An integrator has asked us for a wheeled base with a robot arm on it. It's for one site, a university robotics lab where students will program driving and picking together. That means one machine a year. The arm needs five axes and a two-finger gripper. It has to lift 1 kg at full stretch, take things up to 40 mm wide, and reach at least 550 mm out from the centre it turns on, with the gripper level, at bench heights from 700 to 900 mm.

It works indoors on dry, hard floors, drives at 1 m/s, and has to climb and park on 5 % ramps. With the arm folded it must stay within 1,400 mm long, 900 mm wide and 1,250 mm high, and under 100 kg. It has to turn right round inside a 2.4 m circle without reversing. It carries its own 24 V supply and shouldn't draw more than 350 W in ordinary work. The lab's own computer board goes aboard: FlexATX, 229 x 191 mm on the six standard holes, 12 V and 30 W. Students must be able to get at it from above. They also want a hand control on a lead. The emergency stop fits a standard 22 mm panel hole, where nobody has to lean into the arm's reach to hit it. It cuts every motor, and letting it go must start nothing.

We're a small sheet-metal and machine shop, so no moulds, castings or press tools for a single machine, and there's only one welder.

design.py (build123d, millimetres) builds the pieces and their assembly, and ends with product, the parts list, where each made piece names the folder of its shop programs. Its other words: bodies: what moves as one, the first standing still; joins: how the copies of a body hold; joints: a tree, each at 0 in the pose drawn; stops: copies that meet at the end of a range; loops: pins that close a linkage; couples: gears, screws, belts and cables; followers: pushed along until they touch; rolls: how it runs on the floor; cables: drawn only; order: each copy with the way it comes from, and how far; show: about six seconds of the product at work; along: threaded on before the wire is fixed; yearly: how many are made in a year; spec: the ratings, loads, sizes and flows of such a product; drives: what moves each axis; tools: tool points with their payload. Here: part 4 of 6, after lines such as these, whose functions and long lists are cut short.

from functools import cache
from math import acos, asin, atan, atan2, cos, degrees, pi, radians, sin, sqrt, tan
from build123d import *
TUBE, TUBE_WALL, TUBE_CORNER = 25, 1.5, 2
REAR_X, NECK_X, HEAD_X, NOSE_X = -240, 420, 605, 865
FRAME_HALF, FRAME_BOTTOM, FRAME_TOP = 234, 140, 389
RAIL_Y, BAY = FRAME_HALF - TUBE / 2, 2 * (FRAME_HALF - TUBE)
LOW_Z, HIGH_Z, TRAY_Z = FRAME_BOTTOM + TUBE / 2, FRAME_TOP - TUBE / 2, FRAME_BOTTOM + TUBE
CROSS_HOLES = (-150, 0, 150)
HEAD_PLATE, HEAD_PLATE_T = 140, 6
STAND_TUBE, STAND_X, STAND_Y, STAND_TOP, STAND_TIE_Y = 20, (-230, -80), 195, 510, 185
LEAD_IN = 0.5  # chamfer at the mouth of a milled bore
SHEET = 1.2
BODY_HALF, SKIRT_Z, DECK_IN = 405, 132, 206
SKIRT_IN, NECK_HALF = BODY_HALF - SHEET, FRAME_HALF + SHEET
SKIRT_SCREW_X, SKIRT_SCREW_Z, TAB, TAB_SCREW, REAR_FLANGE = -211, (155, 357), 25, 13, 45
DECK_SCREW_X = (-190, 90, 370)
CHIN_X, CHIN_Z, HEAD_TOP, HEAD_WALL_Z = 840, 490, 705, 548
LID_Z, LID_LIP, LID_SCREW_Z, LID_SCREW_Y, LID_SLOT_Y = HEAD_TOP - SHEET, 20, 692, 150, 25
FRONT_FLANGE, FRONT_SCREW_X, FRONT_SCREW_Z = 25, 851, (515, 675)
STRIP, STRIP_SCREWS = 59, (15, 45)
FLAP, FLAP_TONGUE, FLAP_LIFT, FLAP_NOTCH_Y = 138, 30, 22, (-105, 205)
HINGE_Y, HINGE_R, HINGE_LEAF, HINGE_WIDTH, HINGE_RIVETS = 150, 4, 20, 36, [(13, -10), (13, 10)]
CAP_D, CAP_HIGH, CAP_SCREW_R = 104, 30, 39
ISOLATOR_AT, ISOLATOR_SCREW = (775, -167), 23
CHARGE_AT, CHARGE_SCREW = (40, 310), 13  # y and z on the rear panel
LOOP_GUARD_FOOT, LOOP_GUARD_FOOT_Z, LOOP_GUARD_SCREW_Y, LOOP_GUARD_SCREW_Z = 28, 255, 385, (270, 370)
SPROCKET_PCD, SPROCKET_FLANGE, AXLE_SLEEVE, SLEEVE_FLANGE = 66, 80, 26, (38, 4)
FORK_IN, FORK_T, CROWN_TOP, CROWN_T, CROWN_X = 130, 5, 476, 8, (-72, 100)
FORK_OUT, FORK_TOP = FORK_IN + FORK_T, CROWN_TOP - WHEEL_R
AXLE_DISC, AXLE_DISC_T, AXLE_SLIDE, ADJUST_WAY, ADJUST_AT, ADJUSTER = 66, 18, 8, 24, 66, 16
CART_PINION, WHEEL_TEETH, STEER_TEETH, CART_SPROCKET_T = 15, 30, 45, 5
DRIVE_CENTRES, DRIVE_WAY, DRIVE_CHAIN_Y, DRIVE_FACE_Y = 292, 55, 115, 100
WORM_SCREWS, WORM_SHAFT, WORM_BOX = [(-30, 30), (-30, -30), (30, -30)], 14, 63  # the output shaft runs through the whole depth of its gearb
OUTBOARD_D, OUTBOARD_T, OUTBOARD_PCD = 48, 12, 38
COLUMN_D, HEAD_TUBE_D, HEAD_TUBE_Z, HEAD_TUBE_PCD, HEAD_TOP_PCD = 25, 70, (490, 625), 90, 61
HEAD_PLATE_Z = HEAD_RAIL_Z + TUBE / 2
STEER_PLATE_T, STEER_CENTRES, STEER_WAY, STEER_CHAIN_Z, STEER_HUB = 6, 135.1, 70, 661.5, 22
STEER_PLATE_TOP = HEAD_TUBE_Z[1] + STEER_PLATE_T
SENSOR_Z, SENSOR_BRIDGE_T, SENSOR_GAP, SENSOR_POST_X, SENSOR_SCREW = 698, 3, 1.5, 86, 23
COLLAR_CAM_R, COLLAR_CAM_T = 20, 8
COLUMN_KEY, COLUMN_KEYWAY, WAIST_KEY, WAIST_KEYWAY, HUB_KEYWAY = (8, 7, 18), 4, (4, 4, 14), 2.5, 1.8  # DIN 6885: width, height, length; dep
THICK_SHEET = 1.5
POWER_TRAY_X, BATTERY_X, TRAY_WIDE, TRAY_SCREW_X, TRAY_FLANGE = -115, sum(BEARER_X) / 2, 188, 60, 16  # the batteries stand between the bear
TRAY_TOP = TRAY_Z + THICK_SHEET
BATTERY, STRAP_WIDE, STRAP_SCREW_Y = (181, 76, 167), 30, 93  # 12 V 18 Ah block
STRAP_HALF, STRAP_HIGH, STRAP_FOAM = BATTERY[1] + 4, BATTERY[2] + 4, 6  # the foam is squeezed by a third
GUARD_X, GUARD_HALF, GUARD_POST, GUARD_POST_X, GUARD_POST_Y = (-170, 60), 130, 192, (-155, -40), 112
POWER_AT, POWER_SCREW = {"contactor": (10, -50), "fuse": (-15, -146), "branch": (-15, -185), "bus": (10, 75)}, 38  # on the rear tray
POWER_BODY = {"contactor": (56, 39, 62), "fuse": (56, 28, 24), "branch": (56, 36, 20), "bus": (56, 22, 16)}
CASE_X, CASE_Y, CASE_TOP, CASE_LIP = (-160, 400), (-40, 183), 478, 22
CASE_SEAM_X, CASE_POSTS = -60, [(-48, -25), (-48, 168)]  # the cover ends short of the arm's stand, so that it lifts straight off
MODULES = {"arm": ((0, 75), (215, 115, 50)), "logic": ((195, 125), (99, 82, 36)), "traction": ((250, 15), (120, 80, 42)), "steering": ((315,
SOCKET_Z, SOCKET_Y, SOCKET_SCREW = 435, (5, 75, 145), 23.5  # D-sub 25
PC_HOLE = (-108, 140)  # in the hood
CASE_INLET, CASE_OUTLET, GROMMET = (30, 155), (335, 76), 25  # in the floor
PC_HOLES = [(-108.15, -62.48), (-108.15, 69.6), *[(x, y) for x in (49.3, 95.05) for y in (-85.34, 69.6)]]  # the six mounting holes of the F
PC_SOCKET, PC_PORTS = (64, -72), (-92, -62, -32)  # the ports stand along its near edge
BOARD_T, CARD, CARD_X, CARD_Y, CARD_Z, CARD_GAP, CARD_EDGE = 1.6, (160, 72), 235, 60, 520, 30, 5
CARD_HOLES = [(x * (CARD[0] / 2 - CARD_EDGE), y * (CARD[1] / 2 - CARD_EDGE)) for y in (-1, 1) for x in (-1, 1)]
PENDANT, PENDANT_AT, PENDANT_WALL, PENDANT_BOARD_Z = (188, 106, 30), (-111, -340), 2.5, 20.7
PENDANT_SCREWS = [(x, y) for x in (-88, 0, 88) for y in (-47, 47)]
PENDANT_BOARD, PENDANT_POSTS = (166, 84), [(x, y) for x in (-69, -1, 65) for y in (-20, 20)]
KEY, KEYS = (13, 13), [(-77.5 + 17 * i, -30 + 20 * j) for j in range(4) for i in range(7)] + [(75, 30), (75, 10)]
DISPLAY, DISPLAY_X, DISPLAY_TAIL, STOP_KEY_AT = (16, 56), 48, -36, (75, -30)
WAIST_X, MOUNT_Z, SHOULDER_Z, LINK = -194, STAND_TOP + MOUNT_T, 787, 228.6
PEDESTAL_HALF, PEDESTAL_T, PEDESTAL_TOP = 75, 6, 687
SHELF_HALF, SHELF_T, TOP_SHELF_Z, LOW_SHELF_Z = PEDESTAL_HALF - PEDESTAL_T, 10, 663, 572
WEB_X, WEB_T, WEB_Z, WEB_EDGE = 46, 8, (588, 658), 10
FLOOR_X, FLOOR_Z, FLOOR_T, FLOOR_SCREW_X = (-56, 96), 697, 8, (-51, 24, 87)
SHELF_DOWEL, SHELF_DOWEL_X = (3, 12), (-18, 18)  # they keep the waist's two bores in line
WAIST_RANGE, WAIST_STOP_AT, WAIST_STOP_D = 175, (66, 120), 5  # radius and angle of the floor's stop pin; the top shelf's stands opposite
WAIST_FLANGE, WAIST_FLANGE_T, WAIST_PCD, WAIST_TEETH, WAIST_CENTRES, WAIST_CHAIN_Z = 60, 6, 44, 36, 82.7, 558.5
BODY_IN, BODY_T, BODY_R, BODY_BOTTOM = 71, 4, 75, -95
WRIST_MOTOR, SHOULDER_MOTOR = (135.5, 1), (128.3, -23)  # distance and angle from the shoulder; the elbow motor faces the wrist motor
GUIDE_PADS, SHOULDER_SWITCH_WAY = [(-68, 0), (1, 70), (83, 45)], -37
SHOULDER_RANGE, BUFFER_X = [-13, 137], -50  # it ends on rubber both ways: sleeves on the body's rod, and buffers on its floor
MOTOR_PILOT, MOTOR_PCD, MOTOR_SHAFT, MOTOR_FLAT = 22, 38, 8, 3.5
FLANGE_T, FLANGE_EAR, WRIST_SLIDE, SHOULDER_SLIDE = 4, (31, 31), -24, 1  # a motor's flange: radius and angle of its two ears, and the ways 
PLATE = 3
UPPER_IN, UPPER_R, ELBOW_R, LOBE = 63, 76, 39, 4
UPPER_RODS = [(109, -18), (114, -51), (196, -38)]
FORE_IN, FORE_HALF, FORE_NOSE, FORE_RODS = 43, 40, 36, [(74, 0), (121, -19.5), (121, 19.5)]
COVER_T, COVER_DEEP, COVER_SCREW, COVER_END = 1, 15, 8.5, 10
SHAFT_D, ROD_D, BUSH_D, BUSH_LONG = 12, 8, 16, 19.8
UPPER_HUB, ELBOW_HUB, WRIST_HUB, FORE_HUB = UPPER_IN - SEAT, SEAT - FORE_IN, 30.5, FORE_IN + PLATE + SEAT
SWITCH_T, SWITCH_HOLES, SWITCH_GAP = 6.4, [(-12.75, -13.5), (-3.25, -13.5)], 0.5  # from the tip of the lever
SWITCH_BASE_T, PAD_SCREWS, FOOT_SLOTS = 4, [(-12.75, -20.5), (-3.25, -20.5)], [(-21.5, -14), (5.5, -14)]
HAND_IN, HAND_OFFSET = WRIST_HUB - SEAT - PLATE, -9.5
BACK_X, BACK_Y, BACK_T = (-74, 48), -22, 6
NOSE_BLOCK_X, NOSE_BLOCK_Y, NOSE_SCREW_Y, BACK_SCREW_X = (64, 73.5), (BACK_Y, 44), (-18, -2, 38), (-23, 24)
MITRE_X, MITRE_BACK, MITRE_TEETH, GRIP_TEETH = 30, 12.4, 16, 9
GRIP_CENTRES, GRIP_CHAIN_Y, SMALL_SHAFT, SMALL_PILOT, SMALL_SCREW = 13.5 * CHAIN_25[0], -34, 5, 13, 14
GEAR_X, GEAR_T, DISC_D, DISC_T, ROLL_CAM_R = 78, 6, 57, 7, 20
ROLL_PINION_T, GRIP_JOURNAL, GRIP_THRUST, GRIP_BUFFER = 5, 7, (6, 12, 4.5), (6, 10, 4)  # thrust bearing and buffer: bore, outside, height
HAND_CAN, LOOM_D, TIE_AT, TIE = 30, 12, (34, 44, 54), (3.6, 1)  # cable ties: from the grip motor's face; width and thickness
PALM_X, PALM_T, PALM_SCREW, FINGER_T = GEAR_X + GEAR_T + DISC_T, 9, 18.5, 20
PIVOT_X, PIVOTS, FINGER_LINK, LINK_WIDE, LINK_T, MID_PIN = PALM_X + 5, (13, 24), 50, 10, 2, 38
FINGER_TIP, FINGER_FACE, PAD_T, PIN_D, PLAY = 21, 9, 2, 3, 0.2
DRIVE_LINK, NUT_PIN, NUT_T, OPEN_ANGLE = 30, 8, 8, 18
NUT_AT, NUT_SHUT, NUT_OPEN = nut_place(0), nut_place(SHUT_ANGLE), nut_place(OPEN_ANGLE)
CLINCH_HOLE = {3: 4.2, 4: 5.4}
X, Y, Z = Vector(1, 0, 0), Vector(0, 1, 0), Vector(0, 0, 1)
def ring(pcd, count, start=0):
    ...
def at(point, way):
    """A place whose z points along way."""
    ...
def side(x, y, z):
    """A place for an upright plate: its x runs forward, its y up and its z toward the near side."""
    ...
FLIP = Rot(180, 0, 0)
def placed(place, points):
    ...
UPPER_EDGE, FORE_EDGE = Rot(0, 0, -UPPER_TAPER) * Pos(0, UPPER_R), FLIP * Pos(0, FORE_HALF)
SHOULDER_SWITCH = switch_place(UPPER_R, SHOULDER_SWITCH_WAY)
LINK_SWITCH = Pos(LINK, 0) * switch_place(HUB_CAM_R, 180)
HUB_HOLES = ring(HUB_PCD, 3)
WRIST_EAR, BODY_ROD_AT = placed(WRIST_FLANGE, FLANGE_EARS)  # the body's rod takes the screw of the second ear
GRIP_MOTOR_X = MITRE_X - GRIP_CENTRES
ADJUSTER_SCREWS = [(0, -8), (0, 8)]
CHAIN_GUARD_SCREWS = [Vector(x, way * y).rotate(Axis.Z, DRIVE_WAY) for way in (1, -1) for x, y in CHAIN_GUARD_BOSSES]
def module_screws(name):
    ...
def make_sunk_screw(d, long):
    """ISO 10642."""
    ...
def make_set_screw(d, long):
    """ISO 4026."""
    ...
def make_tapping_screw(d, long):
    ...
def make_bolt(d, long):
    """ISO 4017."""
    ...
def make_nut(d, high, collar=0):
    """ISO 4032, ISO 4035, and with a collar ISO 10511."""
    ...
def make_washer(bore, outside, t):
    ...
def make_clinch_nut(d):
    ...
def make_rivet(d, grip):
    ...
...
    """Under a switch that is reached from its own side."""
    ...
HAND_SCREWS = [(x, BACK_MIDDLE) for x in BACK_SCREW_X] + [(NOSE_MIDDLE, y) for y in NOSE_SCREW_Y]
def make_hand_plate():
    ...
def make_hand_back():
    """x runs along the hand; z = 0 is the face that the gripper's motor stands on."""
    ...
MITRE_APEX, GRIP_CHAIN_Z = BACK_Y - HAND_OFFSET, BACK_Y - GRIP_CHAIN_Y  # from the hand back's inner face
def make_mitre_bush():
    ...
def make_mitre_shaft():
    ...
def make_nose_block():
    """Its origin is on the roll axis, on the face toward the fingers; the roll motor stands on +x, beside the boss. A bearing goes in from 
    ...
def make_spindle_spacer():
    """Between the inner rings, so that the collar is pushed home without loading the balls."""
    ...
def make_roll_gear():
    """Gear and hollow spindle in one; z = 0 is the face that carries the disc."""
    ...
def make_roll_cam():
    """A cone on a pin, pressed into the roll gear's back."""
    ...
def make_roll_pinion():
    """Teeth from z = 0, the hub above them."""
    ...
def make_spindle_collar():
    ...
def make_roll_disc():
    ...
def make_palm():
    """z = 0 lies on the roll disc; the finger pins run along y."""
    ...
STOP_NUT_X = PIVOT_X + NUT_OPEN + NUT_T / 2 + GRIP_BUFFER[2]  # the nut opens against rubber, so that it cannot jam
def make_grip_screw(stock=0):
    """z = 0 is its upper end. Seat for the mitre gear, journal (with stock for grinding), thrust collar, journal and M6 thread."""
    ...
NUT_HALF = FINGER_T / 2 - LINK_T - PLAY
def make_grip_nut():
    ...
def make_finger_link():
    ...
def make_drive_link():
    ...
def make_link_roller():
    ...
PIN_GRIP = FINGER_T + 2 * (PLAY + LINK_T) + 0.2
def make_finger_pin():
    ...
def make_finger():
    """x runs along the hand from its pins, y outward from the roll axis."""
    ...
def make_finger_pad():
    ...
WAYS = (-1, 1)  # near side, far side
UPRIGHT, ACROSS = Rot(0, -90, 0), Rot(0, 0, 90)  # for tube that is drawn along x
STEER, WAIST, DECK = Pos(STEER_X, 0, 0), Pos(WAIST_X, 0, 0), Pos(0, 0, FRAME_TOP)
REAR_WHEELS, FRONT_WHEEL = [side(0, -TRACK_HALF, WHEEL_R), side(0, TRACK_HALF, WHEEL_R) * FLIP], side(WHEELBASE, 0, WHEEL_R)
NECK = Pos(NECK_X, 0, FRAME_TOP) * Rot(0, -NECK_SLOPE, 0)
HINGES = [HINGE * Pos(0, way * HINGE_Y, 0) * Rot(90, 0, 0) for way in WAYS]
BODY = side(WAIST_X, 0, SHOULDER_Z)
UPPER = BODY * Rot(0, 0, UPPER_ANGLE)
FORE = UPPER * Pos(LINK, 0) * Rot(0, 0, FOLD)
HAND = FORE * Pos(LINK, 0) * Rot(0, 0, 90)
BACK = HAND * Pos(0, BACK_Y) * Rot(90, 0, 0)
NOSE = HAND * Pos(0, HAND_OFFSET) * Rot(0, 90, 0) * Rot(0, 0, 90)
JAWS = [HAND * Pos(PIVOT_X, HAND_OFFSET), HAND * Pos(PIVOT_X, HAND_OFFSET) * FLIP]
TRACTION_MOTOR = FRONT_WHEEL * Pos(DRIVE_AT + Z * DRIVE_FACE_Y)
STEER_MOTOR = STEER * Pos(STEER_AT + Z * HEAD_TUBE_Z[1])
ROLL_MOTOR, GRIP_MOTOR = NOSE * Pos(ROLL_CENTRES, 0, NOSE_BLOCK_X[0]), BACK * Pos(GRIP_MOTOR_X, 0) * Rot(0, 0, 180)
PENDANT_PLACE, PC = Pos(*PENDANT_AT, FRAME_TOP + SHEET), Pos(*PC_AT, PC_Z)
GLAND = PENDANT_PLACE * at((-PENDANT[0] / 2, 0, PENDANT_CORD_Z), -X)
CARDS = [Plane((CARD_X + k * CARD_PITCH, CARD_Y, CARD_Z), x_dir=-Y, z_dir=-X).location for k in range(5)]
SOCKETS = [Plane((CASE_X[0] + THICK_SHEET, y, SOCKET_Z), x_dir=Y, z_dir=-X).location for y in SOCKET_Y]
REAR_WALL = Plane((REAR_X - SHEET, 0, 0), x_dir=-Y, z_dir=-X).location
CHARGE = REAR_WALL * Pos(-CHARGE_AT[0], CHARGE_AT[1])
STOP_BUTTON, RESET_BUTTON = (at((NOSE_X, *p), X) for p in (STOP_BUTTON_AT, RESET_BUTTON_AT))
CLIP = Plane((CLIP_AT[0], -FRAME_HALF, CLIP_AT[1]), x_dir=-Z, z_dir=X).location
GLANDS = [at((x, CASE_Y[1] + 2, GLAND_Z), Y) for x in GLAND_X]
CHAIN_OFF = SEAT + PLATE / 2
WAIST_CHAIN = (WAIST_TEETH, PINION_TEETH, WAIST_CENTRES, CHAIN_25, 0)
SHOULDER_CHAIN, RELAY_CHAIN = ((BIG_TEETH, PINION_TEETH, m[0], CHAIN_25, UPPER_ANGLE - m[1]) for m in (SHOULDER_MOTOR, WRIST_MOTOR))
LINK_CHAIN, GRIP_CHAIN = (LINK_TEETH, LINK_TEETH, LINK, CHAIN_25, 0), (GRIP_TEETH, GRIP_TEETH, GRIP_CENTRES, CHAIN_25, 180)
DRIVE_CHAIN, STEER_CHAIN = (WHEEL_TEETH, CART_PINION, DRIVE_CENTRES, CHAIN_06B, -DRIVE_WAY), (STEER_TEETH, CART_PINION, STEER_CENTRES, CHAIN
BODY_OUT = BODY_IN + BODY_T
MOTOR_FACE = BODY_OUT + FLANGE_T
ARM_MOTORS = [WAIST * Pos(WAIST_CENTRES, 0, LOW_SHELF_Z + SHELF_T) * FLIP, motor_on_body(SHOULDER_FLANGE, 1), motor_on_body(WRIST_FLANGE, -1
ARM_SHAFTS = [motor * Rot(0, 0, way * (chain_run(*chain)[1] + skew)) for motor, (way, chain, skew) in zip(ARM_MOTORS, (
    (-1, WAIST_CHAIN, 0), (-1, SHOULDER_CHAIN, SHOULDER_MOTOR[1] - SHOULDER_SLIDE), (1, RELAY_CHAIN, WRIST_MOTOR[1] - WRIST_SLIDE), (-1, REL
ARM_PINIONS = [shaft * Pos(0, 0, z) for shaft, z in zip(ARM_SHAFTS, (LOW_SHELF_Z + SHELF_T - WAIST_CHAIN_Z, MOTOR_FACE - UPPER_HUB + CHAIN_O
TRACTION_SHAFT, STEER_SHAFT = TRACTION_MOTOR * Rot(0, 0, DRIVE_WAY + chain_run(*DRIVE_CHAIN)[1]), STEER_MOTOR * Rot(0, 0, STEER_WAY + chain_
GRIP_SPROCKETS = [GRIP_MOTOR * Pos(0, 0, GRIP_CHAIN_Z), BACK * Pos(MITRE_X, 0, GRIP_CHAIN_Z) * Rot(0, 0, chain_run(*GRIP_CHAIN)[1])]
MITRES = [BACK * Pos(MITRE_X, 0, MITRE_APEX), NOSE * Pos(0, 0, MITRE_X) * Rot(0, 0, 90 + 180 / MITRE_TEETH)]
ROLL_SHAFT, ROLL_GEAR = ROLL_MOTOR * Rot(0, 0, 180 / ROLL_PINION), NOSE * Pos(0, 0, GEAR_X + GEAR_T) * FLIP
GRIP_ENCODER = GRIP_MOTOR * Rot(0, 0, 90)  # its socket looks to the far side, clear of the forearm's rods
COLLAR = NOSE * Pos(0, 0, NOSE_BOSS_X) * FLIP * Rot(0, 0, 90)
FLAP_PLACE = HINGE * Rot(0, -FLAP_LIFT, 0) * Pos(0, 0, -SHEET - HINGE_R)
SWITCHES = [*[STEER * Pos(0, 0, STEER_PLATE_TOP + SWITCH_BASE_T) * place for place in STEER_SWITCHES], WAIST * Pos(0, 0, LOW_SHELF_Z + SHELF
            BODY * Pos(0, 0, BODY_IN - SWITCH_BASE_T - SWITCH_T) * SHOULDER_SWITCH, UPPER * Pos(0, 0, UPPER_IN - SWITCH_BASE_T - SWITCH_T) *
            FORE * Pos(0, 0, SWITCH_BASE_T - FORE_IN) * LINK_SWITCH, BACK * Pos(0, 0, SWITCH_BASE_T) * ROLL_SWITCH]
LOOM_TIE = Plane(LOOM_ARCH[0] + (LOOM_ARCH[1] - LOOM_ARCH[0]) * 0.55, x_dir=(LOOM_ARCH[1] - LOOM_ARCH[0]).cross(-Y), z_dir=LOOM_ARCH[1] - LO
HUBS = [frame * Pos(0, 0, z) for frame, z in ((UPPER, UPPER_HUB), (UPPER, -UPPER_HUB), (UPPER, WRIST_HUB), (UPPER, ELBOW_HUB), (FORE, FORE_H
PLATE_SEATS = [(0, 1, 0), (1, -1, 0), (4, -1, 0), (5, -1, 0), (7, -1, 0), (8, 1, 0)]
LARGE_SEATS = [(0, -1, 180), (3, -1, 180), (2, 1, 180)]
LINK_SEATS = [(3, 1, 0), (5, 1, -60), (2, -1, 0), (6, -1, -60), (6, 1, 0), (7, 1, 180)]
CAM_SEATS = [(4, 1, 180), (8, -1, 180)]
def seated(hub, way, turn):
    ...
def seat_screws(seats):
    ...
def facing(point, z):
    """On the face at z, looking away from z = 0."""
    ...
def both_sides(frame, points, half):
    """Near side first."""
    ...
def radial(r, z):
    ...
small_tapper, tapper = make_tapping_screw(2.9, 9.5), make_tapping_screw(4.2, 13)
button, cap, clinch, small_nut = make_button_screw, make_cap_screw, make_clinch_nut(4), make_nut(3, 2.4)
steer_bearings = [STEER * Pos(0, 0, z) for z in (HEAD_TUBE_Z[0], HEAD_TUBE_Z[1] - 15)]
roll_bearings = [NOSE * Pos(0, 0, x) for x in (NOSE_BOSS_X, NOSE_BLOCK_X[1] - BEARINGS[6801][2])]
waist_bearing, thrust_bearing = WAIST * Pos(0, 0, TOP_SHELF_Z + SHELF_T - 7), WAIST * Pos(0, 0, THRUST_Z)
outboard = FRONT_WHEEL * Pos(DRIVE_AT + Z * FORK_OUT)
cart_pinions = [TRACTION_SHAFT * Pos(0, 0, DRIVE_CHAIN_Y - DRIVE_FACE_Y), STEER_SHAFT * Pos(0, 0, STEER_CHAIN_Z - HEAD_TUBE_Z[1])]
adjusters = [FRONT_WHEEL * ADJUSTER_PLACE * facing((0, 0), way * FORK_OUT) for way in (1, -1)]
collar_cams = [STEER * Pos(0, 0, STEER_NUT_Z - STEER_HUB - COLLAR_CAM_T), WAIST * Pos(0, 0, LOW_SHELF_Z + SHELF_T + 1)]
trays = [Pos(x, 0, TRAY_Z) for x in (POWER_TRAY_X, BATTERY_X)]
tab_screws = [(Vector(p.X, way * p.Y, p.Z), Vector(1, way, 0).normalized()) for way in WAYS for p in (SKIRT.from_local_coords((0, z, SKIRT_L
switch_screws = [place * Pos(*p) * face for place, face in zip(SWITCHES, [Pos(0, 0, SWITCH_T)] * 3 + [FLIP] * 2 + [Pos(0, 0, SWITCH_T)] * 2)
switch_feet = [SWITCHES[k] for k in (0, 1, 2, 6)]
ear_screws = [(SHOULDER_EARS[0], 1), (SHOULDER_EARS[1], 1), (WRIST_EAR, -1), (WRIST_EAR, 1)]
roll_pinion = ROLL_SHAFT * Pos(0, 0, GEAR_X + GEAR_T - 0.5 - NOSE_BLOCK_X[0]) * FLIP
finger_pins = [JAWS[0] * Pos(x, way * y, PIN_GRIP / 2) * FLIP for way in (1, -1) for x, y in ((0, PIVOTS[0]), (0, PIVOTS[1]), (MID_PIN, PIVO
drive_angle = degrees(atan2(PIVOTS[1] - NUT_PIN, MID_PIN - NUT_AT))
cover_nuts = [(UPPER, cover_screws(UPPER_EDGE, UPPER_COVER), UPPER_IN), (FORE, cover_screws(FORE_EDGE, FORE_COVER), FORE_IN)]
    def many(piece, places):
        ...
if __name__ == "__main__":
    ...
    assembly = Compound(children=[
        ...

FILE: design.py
        *many(button(8, 16), [FRONT_WHEEL * facing(p, FRONT_HUB_END) for p in ring(SPROCKET_PCD, 4)]),  # Wheel sprocket screw
        # Fork and traction drive
        FRONT_WHEEL * Pos(0, 0, FORK_IN) * make_near_fork_plate(),  # Near fork plate-1
        FRONT_WHEEL * Pos(0, 0, -FORK_OUT) * make_far_fork_plate(),  # Far fork plate-1
        STEER * Pos(0, 0, CROWN_TOP - CROWN_T) * make_fork_crown(),  # Fork crown-1
        STEER * Pos(0, 0, CROWN_TOP) * make_steering_column(),  # Steering column-1
        FRONT_WHEEL * make_front_axle(),  # Front axle-1
        FRONT_WHEEL * Pos(0, 0, -FORK_IN) * make_long_axle_sleeve(),  # Long axle sleeve-1
        FRONT_WHEEL * Pos(0, 0, FORK_IN) * FLIP * make_short_axle_sleeve(),  # Short axle sleeve-1
        *many(make_axle_disc(), both_sides(FRONT_WHEEL, [(0, 0)], FORK_OUT)),  # Axle disc
        *many(make_bolt(10, 25), both_sides(FRONT_WHEEL, [(0, 0)], FORK_OUT + AXLE_DISC_T - 4)),  # Axle bolt
        *many(make_chain_adjuster(), adjusters),  # Chain adjuster
        *many(cap(4, 20), [block * Pos(*p, ADJUSTER) for block in adjusters for p in ADJUSTER_SCREWS]),  # Adjuster screw
        *many(make_bolt(6, 50), [block * at((AXLE_DISC / 2 + 50 - ADJUST_AT, 0, ADJUSTER / 2), X) for block in adjusters]),  # Tension bolt
        *many(make_nut(6, 3), [block * at((ADJUSTER / 2, 0, ADJUSTER / 2), X) for block in adjusters]),  # Tension nut
        TRACTION_MOTOR * make_worm_motor((64, 125), [(58, 36)], [(30, 6), (50, 42)]),  # Traction motor-1
        TRACTION_SHAFT * make_worm_shaft(39, 9.5, [(12, 8)]),  # Traction shaft-1
        *many(make_spacer_stud(FORK_IN - DRIVE_FACE_Y, 10, 6, 14), [TRACTION_MOTOR * Pos(*p, FORK_IN - DRIVE_FACE_Y) * FLIP for p in WORM_SCREWS]),  # Motor spacer
        *many(button(6, 16), [TRACTION_MOTOR * Pos(*p, FORK_OUT - DRIVE_FACE_Y) for p in WORM_SCREWS]),  # Traction motor screw
        outboard * make_outboard_housing(),  # Outboard housing-1
        outboard * Pos(0, 0, OUTBOARD_T - 8) * make_inner_ring(6001),  # Outboard bearing inner-1
        outboard * Pos(0, 0, OUTBOARD_T - 8) * make_outer_ring(6001),  # Outboard bearing outer-1
        *many(button(4, 16), [outboard * facing(p, OUTBOARD_T) for p in ring(OUTBOARD_PCD, 3, 90)]),  # Outboard screw
        *many(make_cart_sprocket(CART_PINION, WORM_SHAFT, 34, 16.5, (5, 2.3)), cart_pinions),  # Cart pinion
        *many(make_set_screw(5, 6), [pinion * radial(15, -9.5) for pinion in cart_pinions]),  # Cart pinion screw
        FRONT_WHEEL * Rot(0, 0, DRIVE_WAY) * Pos(0, 0, DRIVE_CHAIN_Y) * make_chain(*DRIVE_CHAIN),  # Traction chain-1
        FRONT_WHEEL * make_rear_chain_guard(),  # Rear chain guard-1
        FRONT_WHEEL * make_front_chain_guard(),  # Front chain guard-1
        *many(make_tapping_screw(4.2, 16), [FRONT_WHEEL * facing(p, FORK_OUT) for p in CHAIN_GUARD_SCREWS]),  # Chain guard screw
        # Steering
        STEER * Pos(0, 0, HEAD_PLATE_Z + HEAD_PLATE_T) * make_head_tube(),  # Head tube-1
        *many(cap(6, 16), [STEER * Pos(p + Z * HEAD_PLATE_Z) * FLIP for p in ring(HEAD_TUBE_PCD, 4, 45)]),  # Head tube screw
        *many(make_inner_ring(6205), steer_bearings),  # Steering bearing inner
        *many(make_outer_ring(6205), steer_bearings),  # Steering bearing outer
        steer_bearings[0] * Pos(0, 0, BEARINGS[6205][2]) * make_column_spacer(),  # Column spacer-1
        STEER * Pos(0, 0, HEAD_TUBE_Z[1]) * make_steering_plate(),  # Steering plate-1
        *many(make_sunk_screw(5, 16), [STEER * facing(p, STEER_PLATE_TOP) for p in ring(HEAD_TOP_PCD, 3)]),  # Steering plate screw
        STEER * Pos(0, 0, HEAD_TUBE_Z[1]) * make_column_sleeve(),  # Column sleeve-1
        *many(make_collar_cam(), collar_cams),  # Collar cam
        *many(make_set_screw(4, 6), [cam * radial(-COLUMN_D / 2 - 6, COLLAR_CAM_T / 2) for cam in collar_cams]),  # Collar cam screw
        STEER * Pos(COLUMN_D / 2 - COLUMN_KEYWAY, 0, STEER_KEY_Z) * make_key(*COLUMN_KEY),  # Column key-1
        STEER * Pos(0, 0, STEER_CHAIN_Z) * make_cart_sprocket(STEER_TEETH, COLUMN_D, 50, STEER_HUB, (8, 3.3)),  # Steering sprocket-1
        STEER * radial(COLUMN_D / 2 + 11, STEER_NUT_Z - STEER_HUB + 4.5) * make_set_screw(5, 8),  # Steering sprocket screw-1
        STEER * Pos(0, 0, STEER_NUT_Z) * make_washer(21, 37, 3),  # Column washer-1
        STEER * Pos(0, 0, STEER_NUT_Z + 3) * make_nut(20, 18, 6),  # Column nut-1
        STEER * Pos(0, 0, COLUMN_TOP) * make_magnet_holder(),  # Magnet holder-1
        STEER * Pos(0, 0, SENSOR_FACE - SENSOR_GAP - 3) * make_rod(6, 3, 0.15),  # Sensor magnet-1
        STEER_MOTOR * make_worm_motor((52, 90)),  # Steering motor-1
        STEER_SHAFT * make_worm_shaft(40, 31),  # Steering shaft-1
        *many(button(6, 16), [STEER * facing(p, STEER_PLATE_TOP) for p in STEER_MOTOR_SCREWS]),  # Steering motor screw
        STEER * Rot(0, 0, STEER_WAY) * Pos(0, 0, STEER_CHAIN_Z) * make_chain(*STEER_CHAIN),  # Steering chain-1
        *many(make_sensor_post(), [STEER * Pos(way * SENSOR_POST_X, 0, STEER_PLATE_TOP) for way in WAYS]),  # Sensor post
        *many(button(5, 16), [STEER * Pos(way * SENSOR_POST_X, 0, HEAD_TUBE_Z[1]) * FLIP for way in WAYS]),  # Sensor post screw
        STEER * Pos(0, 0, SENSOR_Z) * make_sensor_bridge(),  # Sensor bridge-1
        *many(button(5, 10), [STEER * Pos(way * SENSOR_POST_X, 0, SENSOR_FACE) for way in WAYS]),  # Sensor bridge screw
        STEER * Pos(0, 0, SENSOR_FACE) * make_steering_sensor(),  # Steering sensor-1
        *many(button(3, 6), [STEER * Pos(way * SENSOR_SCREW, 0, SENSOR_FACE + 3) for way in WAYS]),  # Sensor screw
        *many(make_switch(), SWITCHES),  # Switch
        *many(make_switch_lever(), SWITCHES),  # Switch lever
        *many(cap(2, 10), switch_screws),  # Switch screw
        *many(make_switch_foot(), [place * Pos(0, 0, -SWITCH_BASE_T) for place in switch_feet]),  # Switch foot
        *many(cap(3, 8), [place * Pos(*p) for place in switch_feet for p in FOOT_SLOTS]),  # Switch foot screw
        *many(make_switch_pad(), [SWITCHES[3] * Pos(0, 0, SWITCH_T), SWITCHES[4] * Pos(0, 0, SWITCH_T), SWITCHES[5] * Pos(0, 0, -SWITCH_BASE_T)]),  # Switch pad
        *many(button(3, 8), [BODY * facing(p, BODY_OUT) for p in placed(SHOULDER_SWITCH, PAD_SCREWS)]),  # Body switch screw
        *many(button(3, 6), [frame * facing(p, z) for frame, z in ((UPPER, UPPER_IN + PLATE), (FORE, -FORE_IN - PLATE)) for p in placed(LINK_SWITCH, PAD_SCREWS)]),  # Link switch screw

        # Skin
        DECK * make_near_wheel_cover(),  # Near wheel cover-1
        DECK * make_far_wheel_cover(),  # Far wheel cover-1
        *many(tapper, [Pos(x, way * RAIL_Y, FRAME_TOP + SHEET) for way in WAYS for x in DECK_SCREW_X]),  # Deck screw
        *many(button(4, 8), [at((SKIRT_SCREW_X, way * BODY_HALF, z), Y * way) for way in WAYS for z in SKIRT_SCREW_Z]),  # Skirt screw
        *many(button(4, 8), [at(p + out * SHEET, out) for p, out in tab_screws]),  # Tab screw
        *many(clinch, [at(p - out * SHEET, -out) for p, out in tab_screws]),  # Tab nut
        Pos() * make_near_neck_panel(),  # Near neck panel-1
        Pos() * make_far_neck_panel(),  # Far neck panel-1
        *many(tapper, [at((p.X, way * NECK_HALF, p.Y), Y * way) for way in WAYS for p in neck_screws()]),  # Neck screw
        Pos(REAR_X, 0, 0) * make_rear_panel(),  # Rear panel-1
        *many(clinch, [at((SKIRT_SCREW_X, way * (SKIRT_IN - SHEET), z), Y * -way) for way in WAYS for z in SKIRT_SCREW_Z]),  # Rear panel nut
        *many(tapper, [REAR_WALL * Pos(y, z) for y in CROSS_HOLES[::2] for z in (LOW_Z, HIGH_Z)]),  # Rear panel screw
        CHARGE * make_charge_socket(),  # Charge socket-1
        *many(button(3, 8), [CHARGE * Pos(way * CHARGE_SCREW, 0, 2) for way in WAYS]),  # Charge socket screw
        *many(small_nut, [CHARGE * facing((way * CHARGE_SCREW, 0), -SHEET) for way in WAYS]),  # Charge socket nut
        Pos(REAR_X - SHEET, 0, 0) * make_loop_guard(),  # Loop guard-1
        *many(clinch, [at((REAR_X, way * LOOP_GUARD_SCREW_Y, z), X) for way in WAYS for z in LOOP_GUARD_SCREW_Z]),  # Loop guard nut
        *many(button(4, 8), [at((REAR_X - SHEET - THICK_SHEET, way * LOOP_GUARD_SCREW_Y, z), -X) for way in WAYS for z in LOOP_GUARD_SCREW_Z]),  # Loop guard screw
        Plane((HEAD_X, 0, HEAD_WALL_Z), x_dir=-Y, z_dir=-X).location * make_head_wall(),  # Head wall-1
        *many(tapper, [at((HEAD_X - plies * SHEET, way * RAIL_Y, z), -X) for plies, z in ((1, HEAD_WALL_Z + 30), (2, LID_SCREW_Z)) for way in WAYS]),  # Head wall screw
        Pos(NOSE_X, 0, 0) * make_head_front(),  # Head front-1
        *many(clinch, [at((FRONT_SCREW_X, way * (FRAME_HALF - SHEET), z), Y * -way) for way in WAYS for z in FRONT_SCREW_Z] + [at((NOSE_X - SHEET, way * LID_SCREW_Y, LID_SCREW_Z), -X) for way in WAYS]),  # Head front nut
        *many(button(4, 8), [at((FRONT_SCREW_X, way * NECK_HALF, z), Y * way) for way in WAYS for z in FRONT_SCREW_Z] + [at((NOSE_X + SHEET, way * LID_SCREW_Y, LID_SCREW_Z), X) for way in WAYS]),  # Head front screw
        STOP_BUTTON * make_stop_button(),  # Stop button-1
        RESET_BUTTON * make_reset_button(),  # Reset button-1
        *many(make_washer(22, 28, 6), [place * Pos(0, 0, -SHEET - 6) for place in (STOP_BUTTON, RESET_BUTTON)]),  # Button ring
        CLIP * make_cable_clip(),  # Cable clip-1
        CLIP * at((0, -SHEET, 0), -Y) * button(4, 8),  # Clip screw-1
        CLIP * at((0, 2, 0), Y) * make_nut(4, 3.2),  # Clip nut-1
        STEER * Pos(0, 0, LID_Z) * make_head_lid(),  # Head lid-1
        STEER * Pos(0, 0, HEAD_TOP) * make_lid_cap(),  # Lid cap-1
        *many(small_tapper, [STEER * Pos(p + Z * LID_Z) * FLIP for p in ring(2 * CAP_SCREW_R, 3)]),  # Lid cap screw
        Pos(*ISOLATOR_AT, HEAD_TOP) * make_isolator(),  # Isolator-1
        *many(button(4, 12), [Pos(*ISOLATOR_AT) * Pos(way * ISOLATOR_SCREW, 0, HEAD_TOP + 4) for way in WAYS]),  # Isolator screw
        *many(make_nut(4, 3.2), [Pos(*ISOLATOR_AT) * Pos(way * ISOLATOR_SCREW, 0, LID_Z) * FLIP for way in WAYS]),  # Isolator nut
        NECK * make_neck_strip(),  # Neck strip-1
        *many(tapper, [NECK * Pos(s, way * RAIL_Y, SHEET) for way in WAYS for s in STRIP_SCREWS]),  # Neck strip screw
        FLAP_PLACE * make_neck_flap(),  # Neck flap-1
        *many(make_hinge_leaf(True), HINGES),  # Fixed leaf
        *many(make_hinge_leaf(False), [hinge * Rot(0, 0, FLAP_LIFT) for hinge in HINGES]),  # Moving leaf
        *many(make_rivet(3, 3.2), [hinge * Rot(0, 0, turn) * at((way * x, 2 - HINGE_R, z), Y) for way, turn in ((-1, 0), (1, FLAP_LIFT)) for hinge in HINGES for x, z in HINGE_RIVETS]),  # Hinge rivet
        # Supply
        trays[0] * make_power_tray(),  # Power tray-1
        trays[1] * make_battery_tray(),  # Battery tray-1
        *many(clinch, [tray * Pos(*p) * FLIP for tray, own in zip(trays, (POWER_SCREWS, STRAP_SCREWS)) for p in own]),  # Tray nut
        *many(clinch, [tray * Pos(*p, THICK_SHEET) for tray in trays for p in TRAY_SCREWS]),  # Rail nut
        *many(button(4, 8), [tray * Pos(*p, -TUBE_WALL) * FLIP for tray in trays for p in TRAY_SCREWS]),  # Tray screw
        *many(make_battery(), [Pos(BATTERY_X, way * BATTERY[1] / 2, TRAY_TOP) * Rot(0, 0, 180) for way in WAYS]),  # Battery
        Pos(BATTERY_X, 0, TRAY_TOP) * make_battery_strap(),  # Battery strap-1
        *many(make_block(STRAP_WIDE - 2, 140, STRAP_FOAM), [Pos(BATTERY_X, 0, TRAY_TOP + STRAP_HIGH - STRAP_FOAM), *[Pos(BATTERY_X, way * STRAP_HALF, TRAY_TOP + STRAP_HIGH / 2) * Rot(90 * way, 0, 0) for way in WAYS]]),  # Strap foam
        trays[1] * Pos(*STRAP_SCREWS[0], 2 * THICK_SHEET) * button(4, 8),  # Strap screw-1
        trays[1] * Pos(*STRAP_SCREWS[1], THICK_SHEET) * make_shoulder_screw(),  # Strap stud-1
        trays[0] * Pos(*POWER_AT["contactor"], THICK_SHEET) * make_power_part(POWER_BODY["contactor"]),  # Contactor-1
        trays[0] * Pos(*POWER_AT["fuse"], THICK_SHEET) * make_power_part(POWER_BODY["fuse"]),  # Fuse holder-1
        trays[0] * Pos(*POWER_AT["branch"], THICK_SHEET) * make_power_part(POWER_BODY["branch"], 4),  # Fuse block-1
        trays[0] * Pos(*POWER_AT["bus"], THICK_SHEET) * make_power_part(POWER_BODY["bus"]),  # Bus block-1
        *many(button(4, 8), [trays[0] * Pos(*p, THICK_SHEET + 3) for p in POWER_SCREWS]),  # Power part screw
        *many(make_guard_post(), [Pos(x, way * GUARD_POST_Y, TRAY_TOP) for x in GUARD_POST_X for way in WAYS]),  # Guard post
        Pos(0, 0, TRAY_TOP + GUARD_POST) * make_power_guard(),  # Power guard-1
        *many(button(5, 10), [Pos(x, way * GUARD_POST_Y, z) * turn for z, turn in ((TRAY_Z, FLIP), (TRAY_TOP + GUARD_POST + THICK_SHEET, Pos())) for x in GUARD_POST_X for way in WAYS]),  # Guard screw
        # Controller case, computer, cards and pendant
        DECK * make_case_base(),  # Case base-1
        *many(tapper, [DECK * Pos(*p, THICK_SHEET) for p in CASE_FEET]),  # Case foot screw
        *many(clinch, [DECK * Pos(*p, CASE_HIGH - THICK_SHEET) * FLIP for p in CASE_SCREWS]),  # Case nut
        DECK * Pos(*MODULES["arm"][0], THICK_SHEET) * make_module("arm"),  # Arm converter-1
        DECK * Pos(*MODULES["logic"][0], THICK_SHEET) * make_module("logic"),  # Logic converter-1
        DECK * Pos(*MODULES["traction"][0], THICK_SHEET) * make_module("traction"),  # Traction bridge-1
        DECK * Pos(*MODULES["steering"][0], THICK_SHEET) * make_module("steering"),  # Steering bridge-1
        *many(button(4, 8), [DECK * Pos(Vector(MODULES[name][0]) + p) * FLIP for name in MODULES for p in module_screws(name)]),  # Module screw
        *many(make_socket(), SOCKETS),  # Socket
        *many(make_spacer_stud(5, 5), [socket * Pos(way * SOCKET_SCREW, 0, THICK_SHEET + 5) * FLIP for socket in SOCKETS for way in WAYS]),  # Jack post
        *many(make_plug(), [socket * Pos(0, 0, THICK_SHEET + 5) for socket in SOCKETS]),  # Plug
        *many(cap(3, 12), [socket * Pos(way * SOCKET_SCREW, 0, THICK_SHEET + 14) for socket in SOCKETS for way in WAYS]),  # Plug screw
        *many(make_grommet(), [DECK * Pos(*p, THICK_SHEET) for p in (CASE_INLET, CASE_OUTLET)] + [*GLANDS, Pos(*PC_HOLE, CASE_TOP)]),  # Grommet
        *many(make_case_post(), [DECK * Pos(*p, THICK_SHEET) for p in CASE_POSTS]),  # Case post
        *many(button(4, 8), [DECK * Pos(*p) * FLIP for p in CASE_POSTS]),  # Case post screw
        Pos(0, 0, CASE_TOP) * make_case_hood(),  # Case hood-1
        Pos(0, 0, CASE_TOP) * make_case_cover(),  # Case cover-1
        *many(button(4, 8), [Pos(*p, CASE_TOP) for p in CASE_SCREWS + CASE_POSTS]),  # Case screw
        *many(make_washer(3, CLINCH_HOLE[3], 8), [PC * Pos(*p, -8) for p in PC_HOLES]),  # Computer standoff
        PC * make_computer_board(),  # Computer board-1
        PC * Pos(72, 30, BOARD_T) * make_heat_sink(60, 60, 48),  # Processor cooler-1
        PC * Pos(70, -35, BOARD_T) * make_heat_sink(48, 40, 24),  # Chipset sink-1
        PC * Pos(*PC_SOCKET, BOARD_T) * make_block(52, 12, 15),  # Computer power socket-1
        *many(button(3, 6), [PC * Pos(*p, BOARD_T) for p in PC_HOLES]),  # Computer screw
        *many(make_servo_card(), CARDS[:3]),  # Servo card
        CARDS[3] * make_arm_card(),  # Arm card-1
        CARDS[4] * make_cart_card(),  # Cart card-1
        *many(make_spacer_stud(CARD_GAP, 6), [card * Pos(*p) * FLIP for card in CARDS[:4] for p in CARD_HOLES]),  # Card spacer
        *many(make_card_foot(), [Pos(end, CARD_Y + y, CASE_TOP) * Rot(0, 0, turn) for end, turn in zip(CARD_ENDS, (180, 0)) for y, _ in CARD_HOLES[:2]]),  # Card foot
        *many(button(3, 8), [CARDS[0] * Pos(*p, BOARD_T + THICK_SHEET * (p[1] < 0)) for p in CARD_HOLES] + [Pos(*p, CASE_TOP + THICK_SHEET) for p in CARD_FEET]),  # Card screw
        *many(small_nut, [CARDS[4] * Pos(*p, -THICK_SHEET * (p[1] < 0)) * FLIP for p in CARD_HOLES] + [Pos(*p, CASE_TOP - THICK_SHEET) * FLIP for p in CARD_FEET]),  # Card nut
        PENDANT_PLACE * make_pendant_case(),  # Pendant case-1
        GLAND * make_cord_gland(),  # Cord gland-1
        GLAND * Pos(0, 0, -PENDANT_WALL - 3) * make_washer(10, 14, 3),  # Gland ring-1
        PENDANT_PLACE * Pos(0, 0, PENDANT_BOARD_Z) * make_pendant_board(),  # Pendant board-1
        PENDANT_PLACE * Pos(0, 0, PENDANT[2] - THICK_SHEET) * make_pendant_face(),  # Pendant face-1
        PENDANT_PLACE * Pos(0, 0, PENDANT[2] - THICK_SHEET) * make_key_mat(),  # Key mat-1
        *many(make_pendant_key(), [PENDANT_PLACE * Pos(*p, PENDANT[2] - THICK_SHEET) for p in KEYS]),  # Pendant key
        PENDANT_PLACE * Pos(DISPLAY_X, 0, PENDANT[2] - THICK_SHEET - 4) * make_block(DISPLAY[0] + 6, DISPLAY[1] + 6, 4),  # Display-1
        PENDANT_PLACE * Pos(*STOP_KEY_AT, PENDANT[2]) * make_block(16, 16, 1.5),  # Stop key-1
        *many(small_tapper, [PENDANT_PLACE * Pos(*p, PENDANT_BOARD_Z + BOARD_T) for p in PENDANT_POSTS] + [PENDANT_PLACE * Pos(*p, PENDANT[2]) for p in PENDANT_SCREWS]),  # Pendant screw
        # Pedestal and waist
        WAIST * Pos(0, 0, STAND_TOP) * make_mounting_plate(),  # Mounting plate-1
        *many(make_bolt(8, 25), [WAIST * Pos(*p, MOUNT_Z) for p in MOUNT_BOLTS]),  # Mounting bolt
        *many(make_foot_bar(), [WAIST * Pos(0, way * FOOT_Y, MOUNT_Z) for way in WAYS]),  # Foot bar
        *many(button(6, 20), [WAIST * Pos(*p, STAND_TOP) * FLIP for p in FOOT_BOLTS]),  # Foot screw
        *many(make_pedestal_side(), [side(WAIST_X, y, MOUNT_Z) for y in (-SHELF_HALF, PEDESTAL_HALF)]),  # Pedestal side
        *many(button(4, 16), both_sides(side(WAIST_X, 0, 0), PEDESTAL_SCREWS, PEDESTAL_HALF)),  # Pedestal screw
        *many(make_rod(*SHELF_DOWEL), both_sides(side(WAIST_X, 0, 0), SHELF_DOWELS, PEDESTAL_HALF - SHELF_DOWEL[1])),  # Shelf dowel
        WAIST * Pos(0, 0, TOP_SHELF_Z) * make_top_shelf(),  # Top shelf-1
        WAIST * Pos(SHELF_STOP + Z * (TOP_SHELF_Z + SHELF_T)) * make_shelf_stop_pin(),  # Shelf stop pin-1
        WAIST * Pos(0, 0, LOW_SHELF_Z) * make_bearing_shelf(),  # Bearing shelf-1
        WAIST * Pos(0, 0, LOW_SHELF_Z) * make_motor_shelf(),  # Motor shelf-1
        WAIST * Pos(WEB_X + WEB_T / 2, 0, WEB_Z[0]) * UPRIGHT * make_pedestal_web(),  # Pedestal web-1
        waist_bearing * make_inner_ring(6805),  # Waist bearing inner-1
        waist_bearing * make_outer_ring(6805),  # Waist bearing outer-1
        thrust_bearing * make_inner_ring(6804),  # Thrust bearing inner-1
        thrust_bearing * make_outer_ring(6804),  # Thrust bearing outer-1
        WAIST * Pos(0, 0, FLOOR_Z) * make_waist_shaft(),  # Waist shaft-1
        WAIST * Pos(SHAFT_D / 2 - WAIST_KEYWAY, 0, WAIST_KEY_Z) * make_key(*WAIST_KEY),  # Waist key-1
        WAIST * Pos(0, 0, WAIST_HUB_Z) * make_waist_hub(),  # Waist hub-1
        WAIST * Pos(0, 0, WAIST_HUB_Z) * make_waist_sprocket(),  # Waist sprocket-1
        *many(button(4, 10), [WAIST * Pos(p + Z * WAIST_HUB_Z) * FLIP for p in HUB_HOLES]),  # Waist sprocket screw
        WAIST * Pos(0, 0, WAIST_HUB_Z - 2.5) * make_end_washer(),  # End washer-1
        WAIST * Pos(0, 0, WAIST_HUB_Z - 2.5) * FLIP * button(5, 12),  # Waist end screw-1
        WAIST * Pos(0, 0, WAIST_CHAIN_Z) * make_chain(*WAIST_CHAIN),  # Waist chain-1
        *many(make_arm_motor(), ARM_MOTORS),  # Arm motor
        *many(make_encoder(44, 22, -84), ARM_MOTORS),  # Arm encoder
        *many(make_arm_brake(), ARM_MOTORS[1:]),  # Arm brake
        *many(make_arm_motor_shaft(), ARM_SHAFTS),  # Arm motor shaft
        *many(make_arm_pinion(), ARM_PINIONS),  # Arm pinion
        *many(make_set_screw(4, 4), [pinion * radial(MOTOR_FLAT + 4, -8) for pinion in ARM_PINIONS]),  # Arm pinion screw
        *many(button(4, 16), [ARM_MOTORS[0] * facing(p, SHELF_T) for p in ring(MOTOR_PCD, 4, 45)]),  # Waist motor screw
        *many(make_motor_flange(), ARM_MOTORS[1:]),  # Motor flange
        *many(make_sunk_screw(4, 10), [motor * facing(p, FLANGE_T) for motor in ARM_MOTORS[1:] for p in ring(MOTOR_PCD, 4, 45)]),  # Arm motor screw
        *many(clinch, [BODY * facing(p, way * BODY_IN) * FLIP for p, way in ear_screws]),  # Ear nut
        *many(button(4, 12), [BODY * facing(p, way * MOTOR_FACE) for p, way in ear_screws]),  # Ear screw
        # Body
        WAIST * Pos(0, 0, FLOOR_Z) * make_body_floor(),  # Body floor-1
        *many(make_sunk_screw(5, 16), [WAIST * facing(p, FLOOR_Z + FLOOR_T) for p in ring(WAIST_PCD, 4, 45)]),  # Flange screw
        WAIST * Pos(FLOOR_STOP + Z * (FLOOR_Z + FLOOR_T - 16)) * make_rod(WAIST_STOP_D, 16, LEAD_IN),  # Floor stop pin-1
        *many(make_buffer(), [WAIST * Pos(BUFFER_X, way * (UPPER_IN + PLATE / 2), FLOOR_Z + FLOOR_T) * FLIP for way in WAYS]),  # Floor buffer
        BODY * Pos(0, 0, BODY_IN) * make_near_body_plate(),  # Near body plate-1
        BODY * Pos(0, 0, -BODY_OUT) * make_far_body_plate(),  # Far body plate-1
        *many(button(4, 12), both_sides(BODY, [(x, FLOOR_SCREW_Y) for x in FLOOR_SCREW_X], BODY_OUT)),  # Body screw
        BODY * Pos(BODY_ROD_AT - Z * BODY_IN) * make_body_rod(),  # Body rod-1
        *many(button(4, 16), both_sides(BODY, [BODY_ROD_AT], MOTOR_FACE)),  # Body rod screw
        *many(make_shoulder_bumper(), both_sides(BODY, [BODY_ROD_AT], BODY_IN - 11)),  # Shoulder bumper
        *many(make_guide_pad(), both_sides(BODY, GUIDE_PADS, UPPER_IN + PLATE + 0.3)),  # Guide pad
        *many(button(4, 8), both_sides(BODY, GUIDE_PADS, BODY_OUT)),  # Guide pad screw
        BODY * make_shoulder_shaft(),  # Shoulder shaft-1
        BODY * Rot(0, 0, SHOULDER_MOTOR[1]) * Pos(0, 0, UPPER_HUB - CHAIN_OFF) * make_chain(*SHOULDER_CHAIN),  # Shoulder chain-1
        *many(make_chain(*RELAY_CHAIN), [BODY * Rot(0, 0, WRIST_MOTOR[1]) * Pos(0, 0, z) for z in (ELBOW_HUB - CHAIN_OFF, WRIST_HUB + CHAIN_OFF)]),  # Relay chain
        # Upper arm and forearm
        *many(make_upper_arm_plate(), [seated(*seat) for seat in PLATE_SEATS[:2]]),  # Upper arm plate
        *many(make_forearm_plate(), [seated(*seat) for seat in PLATE_SEATS[2:4]]),  # Forearm plate
        *many(make_joint_hub(), HUBS),  # Joint hub
        *many(make_joint_bush(), HUBS),  # Joint bush
        *many(make_large_sprocket(), [seated(*seat) for seat in LARGE_SEATS]),  # Large sprocket
        *many(make_link_sprocket(), [seated(*seat) for seat in LINK_SEATS]),  # Link sprocket
        *many(make_hub_cam(), [seated(*seat) for seat in CAM_SEATS]),  # Hub cam
        *many(button(4, 10), seat_screws(PLATE_SEATS + LARGE_SEATS + LINK_SEATS + CAM_SEATS)),  # Hub screw
        FORE * make_elbow_shaft(),  # Elbow shaft-1
        HAND * make_wrist_shaft(),  # Wrist shaft-1
        *many(button(6, 12), [place for frame, half in ((BODY, BODY_OUT), (FORE, UPPER_IN + PLATE), (HAND, FORE_IN + PLATE)) for place in both_sides(frame, [(0, 0)], half)]),  # Shaft screw
        *many(make_spacer_ring(), [*both_sides(BODY, [(0, 0)], BODY_IN - SPACER_RING), FORE * Pos(0, 0, UPPER_IN - SPACER_RING), *both_sides(HAND, [(0, 0)], FORE_IN - SPACER_RING)]),  # Spacer ring
        BODY * Pos(0, 0, WRIST_HUB + HUB_HALF_SPAN) * make_short_spacer(),  # Short spacer-1
        FORE * Pos(0, 0, -UPPER_IN) * make_middle_spacer(),  # Middle spacer-1
        *many(make_long_spacer(), [frame * Pos(0, 0, ELBOW_HUB + HUB_HALF_SPAN) for frame in (BODY, FORE)]),  # Long spacer
        *many(make_upper_arm_rod(), [UPPER * Pos(*p, -UPPER_IN) for p in UPPER_RODS]),  # Upper arm rod
        *many(make_forearm_rod(), [FORE * Pos(*p, -FORE_IN) for p in FORE_RODS]),  # Forearm rod
        *many(button(4, 10), both_sides(UPPER, UPPER_RODS, UPPER_IN + PLATE) + both_sides(FORE, FORE_RODS, FORE_IN + PLATE)),  # Rod screw
        UPPER * UPPER_EDGE * make_upper_arm_cover(),  # Upper arm cover-1
        FORE * FORE_EDGE * make_forearm_cover(),  # Forearm cover-1
        *many(make_clinch_nut(3), [place * FLIP for frame, points, half in cover_nuts for place in both_sides(frame, points, half - COVER_T)]),  # Cover nut
        *many(button(3, 6), [place for frame, points, half in cover_nuts for place in both_sides(frame, points, half + PLATE)]),  # Cover screw
        *many(make_chain(*LINK_CHAIN), [UPPER * Pos(0, 0, ELBOW_HUB + CHAIN_OFF), UPPER * Pos(0, 0, WRIST_HUB - CHAIN_OFF), FORE * Pos(0, 0, WRIST_HUB + CHAIN_OFF)]),  # Link chain
        # Hand
        *many(make_hand_plate(), [seated(*seat) for seat in PLATE_SEATS[4:]]),  # Hand plate
        *many(button(3, 8), both_sides(HAND, HAND_SCREWS, HAND_IN + PLATE)),  # Hand screw
        BACK * make_hand_back(),  # Hand back-1
        NOSE * Pos(0, 0, NOSE_BLOCK_X[1]) * FLIP * make_nose_block(),  # Nose block-1
        *many(make_inner_ring(6801), roll_bearings),  # Roll bearing inner
        *many(make_outer_ring(6801), roll_bearings),  # Roll bearing outer
        roll_bearings[0] * Pos(0, 0, BEARINGS[6801][2]) * make_spindle_spacer(),  # Spindle spacer-1
        ROLL_MOTOR * make_hand_motor(),  # Roll motor-1
        ROLL_MOTOR * make_encoder(32, 24, -72),  # Roll encoder-1
        ROLL_SHAFT * make_hand_motor_shaft(),  # Roll motor shaft-1
        *many(button(3, 16), [ROLL_MOTOR * Pos(0, way * SMALL_SCREW, NOSE_BLOCK_X[1] - NOSE_BLOCK_X[0]) for way in WAYS]),  # Roll motor screw
        roll_pinion * make_roll_pinion(),  # Roll pinion-1
        ROLL_GEAR * make_roll_gear(),  # Roll gear-1

        ROLL_GEAR * Pos(0, ROLL_CAM_R, GEAR_T) * make_roll_cam(),  # Roll cam-1
        COLLAR * make_spindle_collar(),  # Spindle collar-1
        GRIP_MOTOR * make_hand_motor(),  # Grip motor-1
        GRIP_ENCODER * make_encoder(32, 24, -72),  # Grip encoder-1
        *many(make_cable_tie([((0, 0), HAND_CAN / 2), (((HAND_CAN + LOOM_D) / 2, 0), LOOM_D / 2)]), [GRIP_MOTOR * Pos(0, 0, -z) for z in TIE_AT]),  # Motor tie
        LOOM_TIE * make_cable_tie([((0, 0), LOOM_D / 2)]),  # Loom tie-1
        GRIP_MOTOR * make_hand_motor_shaft(),  # Grip motor shaft-1
        *many(button(3, 12), [GRIP_MOTOR * Pos(0, way * SMALL_SCREW, BACK_T) for way in WAYS]),  # Grip motor screw
        *many(make_grip_sprocket(), GRIP_SPROCKETS),  # Grip sprocket
        BACK * Pos(GRIP_MOTOR_X, 0, GRIP_CHAIN_Z) * make_chain(*GRIP_CHAIN),  # Grip chain-1
        BACK * Pos(MITRE_X, 0) * make_mitre_bush(),  # Mitre bush-1
        BACK * Pos(MITRE_X, 0, MITRE_APEX + 5) * make_mitre_shaft(),  # Mitre shaft-1
        *many(make_mitre_gear(), MITRES),  # Mitre gear
        *many(make_set_screw(3, 4), [roll_pinion * radial(6, ROLL_PINION_T + 2.5), COLLAR * radial(10, 3.3), GRIP_SPROCKETS[0] * radial(6, 6), GRIP_SPROCKETS[1] * radial(6.49, 6)]),  # Hand set screw
        *many(make_set_screw(3, 3), [mitre * radial(5.49, 10) for mitre in MITRES]),  # Mitre screw
        # Gripper
        NOSE * Pos(0, 0, GEAR_X + GEAR_T) * make_roll_disc(),  # Roll disc-1
        NOSE * Pos(0, 0, PALM_X) * make_palm(),  # Palm-1
        *many(cap(3, 20), [NOSE * Pos(way * PALM_SCREW, 0, PALM_X + PALM_T) for way in WAYS]),  # Palm screw
        NOSE * Pos(0, 0, MITRE_X + 5) * make_grip_screw(),  # Grip screw-1
        NOSE * Pos(0, 0, PALM_X - GRIP_THRUST[2]) * make_washer(*GRIP_THRUST),  # Grip thrust bearing-1
        NOSE * Pos(0, 0, STOP_NUT_X) * make_nut(6, 3),  # Stop nut-1
        NOSE * Pos(0, 0, STOP_NUT_X - GRIP_BUFFER[2]) * make_washer(*GRIP_BUFFER),  # Grip buffer-1
        NOSE * Pos(0, 0, PIVOT_X + NUT_AT) * make_grip_nut(),  # Grip nut-1
        *many(make_rod(PIN_D, FINGER_T), [jaw * Pos(NUT_AT, NUT_PIN, -FINGER_T / 2) for jaw in JAWS]),  # Nut pin
        *many(make_drive_link(), [jaw * Pos(NUT_AT, NUT_PIN, way * face * (NUT_HALF + 0.1 + LINK_T / 2) - LINK_T / 2) * Rot(0, 0, drive_angle) for jaw, face in zip(JAWS, (1, -1)) for way in (1, -1)]),  # Drive link
        *many(make_finger_link(), [jaw * Pos(0, y, way * face * (FINGER_T / 2 + PLAY + LINK_T / 2) - LINK_T / 2) for jaw, face in zip(JAWS, (1, -1)) for y in PIVOTS for way in (1, -1)]),  # Finger link
        *many(make_link_roller(), [jaw * Pos(MID_PIN, PIVOTS[1], -NUT_HALF) for jaw in JAWS]),  # Link roller
        *many(make_finger(), [jaw * Pos(FINGER_LINK, 0) for jaw in JAWS]),  # Finger
        *many(make_finger_pad(), [jaw * Pos(FINGER_LINK + FINGER_TIP / 2 + 1, FINGER_FACE) * Rot(90, 0, 0) for jaw in JAWS]),  # Finger pad
        *many(make_finger_pin(), finger_pins),  # Finger pin
        *many(make_e_clip(), [pin * Pos(0, 0, PIN_GRIP + 0.02) for pin in finger_pins]),  # Pin clip
    ])


# ================================================================ the product
def n(name, *numbers):
    """Copies of a piece by number: n("Pin", 2, 3); the first if none is given."""
    return [f"{name}-{k}" for k in numbers or (1,)]


def span(name, first, last):
    return n(name, *range(first, last + 1))


def one(*names):
    return [f"{name}-1" for name in names]


def joined(kind, hosts, guests):
    """Each guest to the one host, or to its own."""
    return [[guest, hosts if isinstance(hosts, str) else hosts[k], kind] for k, guest in enumerate(guests)]


def bearing(name, *numbers):
    return n(f"{name} bearing inner", *numbers) + n(f"{name} bearing outer", *numbers)


def switch(k):
    return n("Switch", k) + n("Switch lever", k)


def seat_screw_names(seat):
    k = (PLATE_SEATS + LARGE_SEATS + LINK_SEATS + CAM_SEATS).index(seat)
    return span("Hub screw", 3 * k + 1, 3 * k + 3)


SEATED = {seat: f"{name}-{k + 1}" for name, seats in (("Upper arm plate", PLATE_SEATS[:2]), ("Forearm plate", PLATE_SEATS[2:4]), ("Hand plate", PLATE_SEATS[4:]),
          ("Large sprocket", LARGE_SEATS), ("Link sprocket", LINK_SEATS), ("Hub cam", CAM_SEATS)) for k, seat in enumerate(seats)}


def hub_set(k):
    """A hub with its bush, what sits on it and the screws."""
    return n("Joint hub", k + 1) + n("Joint bush", k + 1) + [name for seat, piece in SEATED.items() if seat[0] == k for name in (piece, *seat_screw_names(seat))]
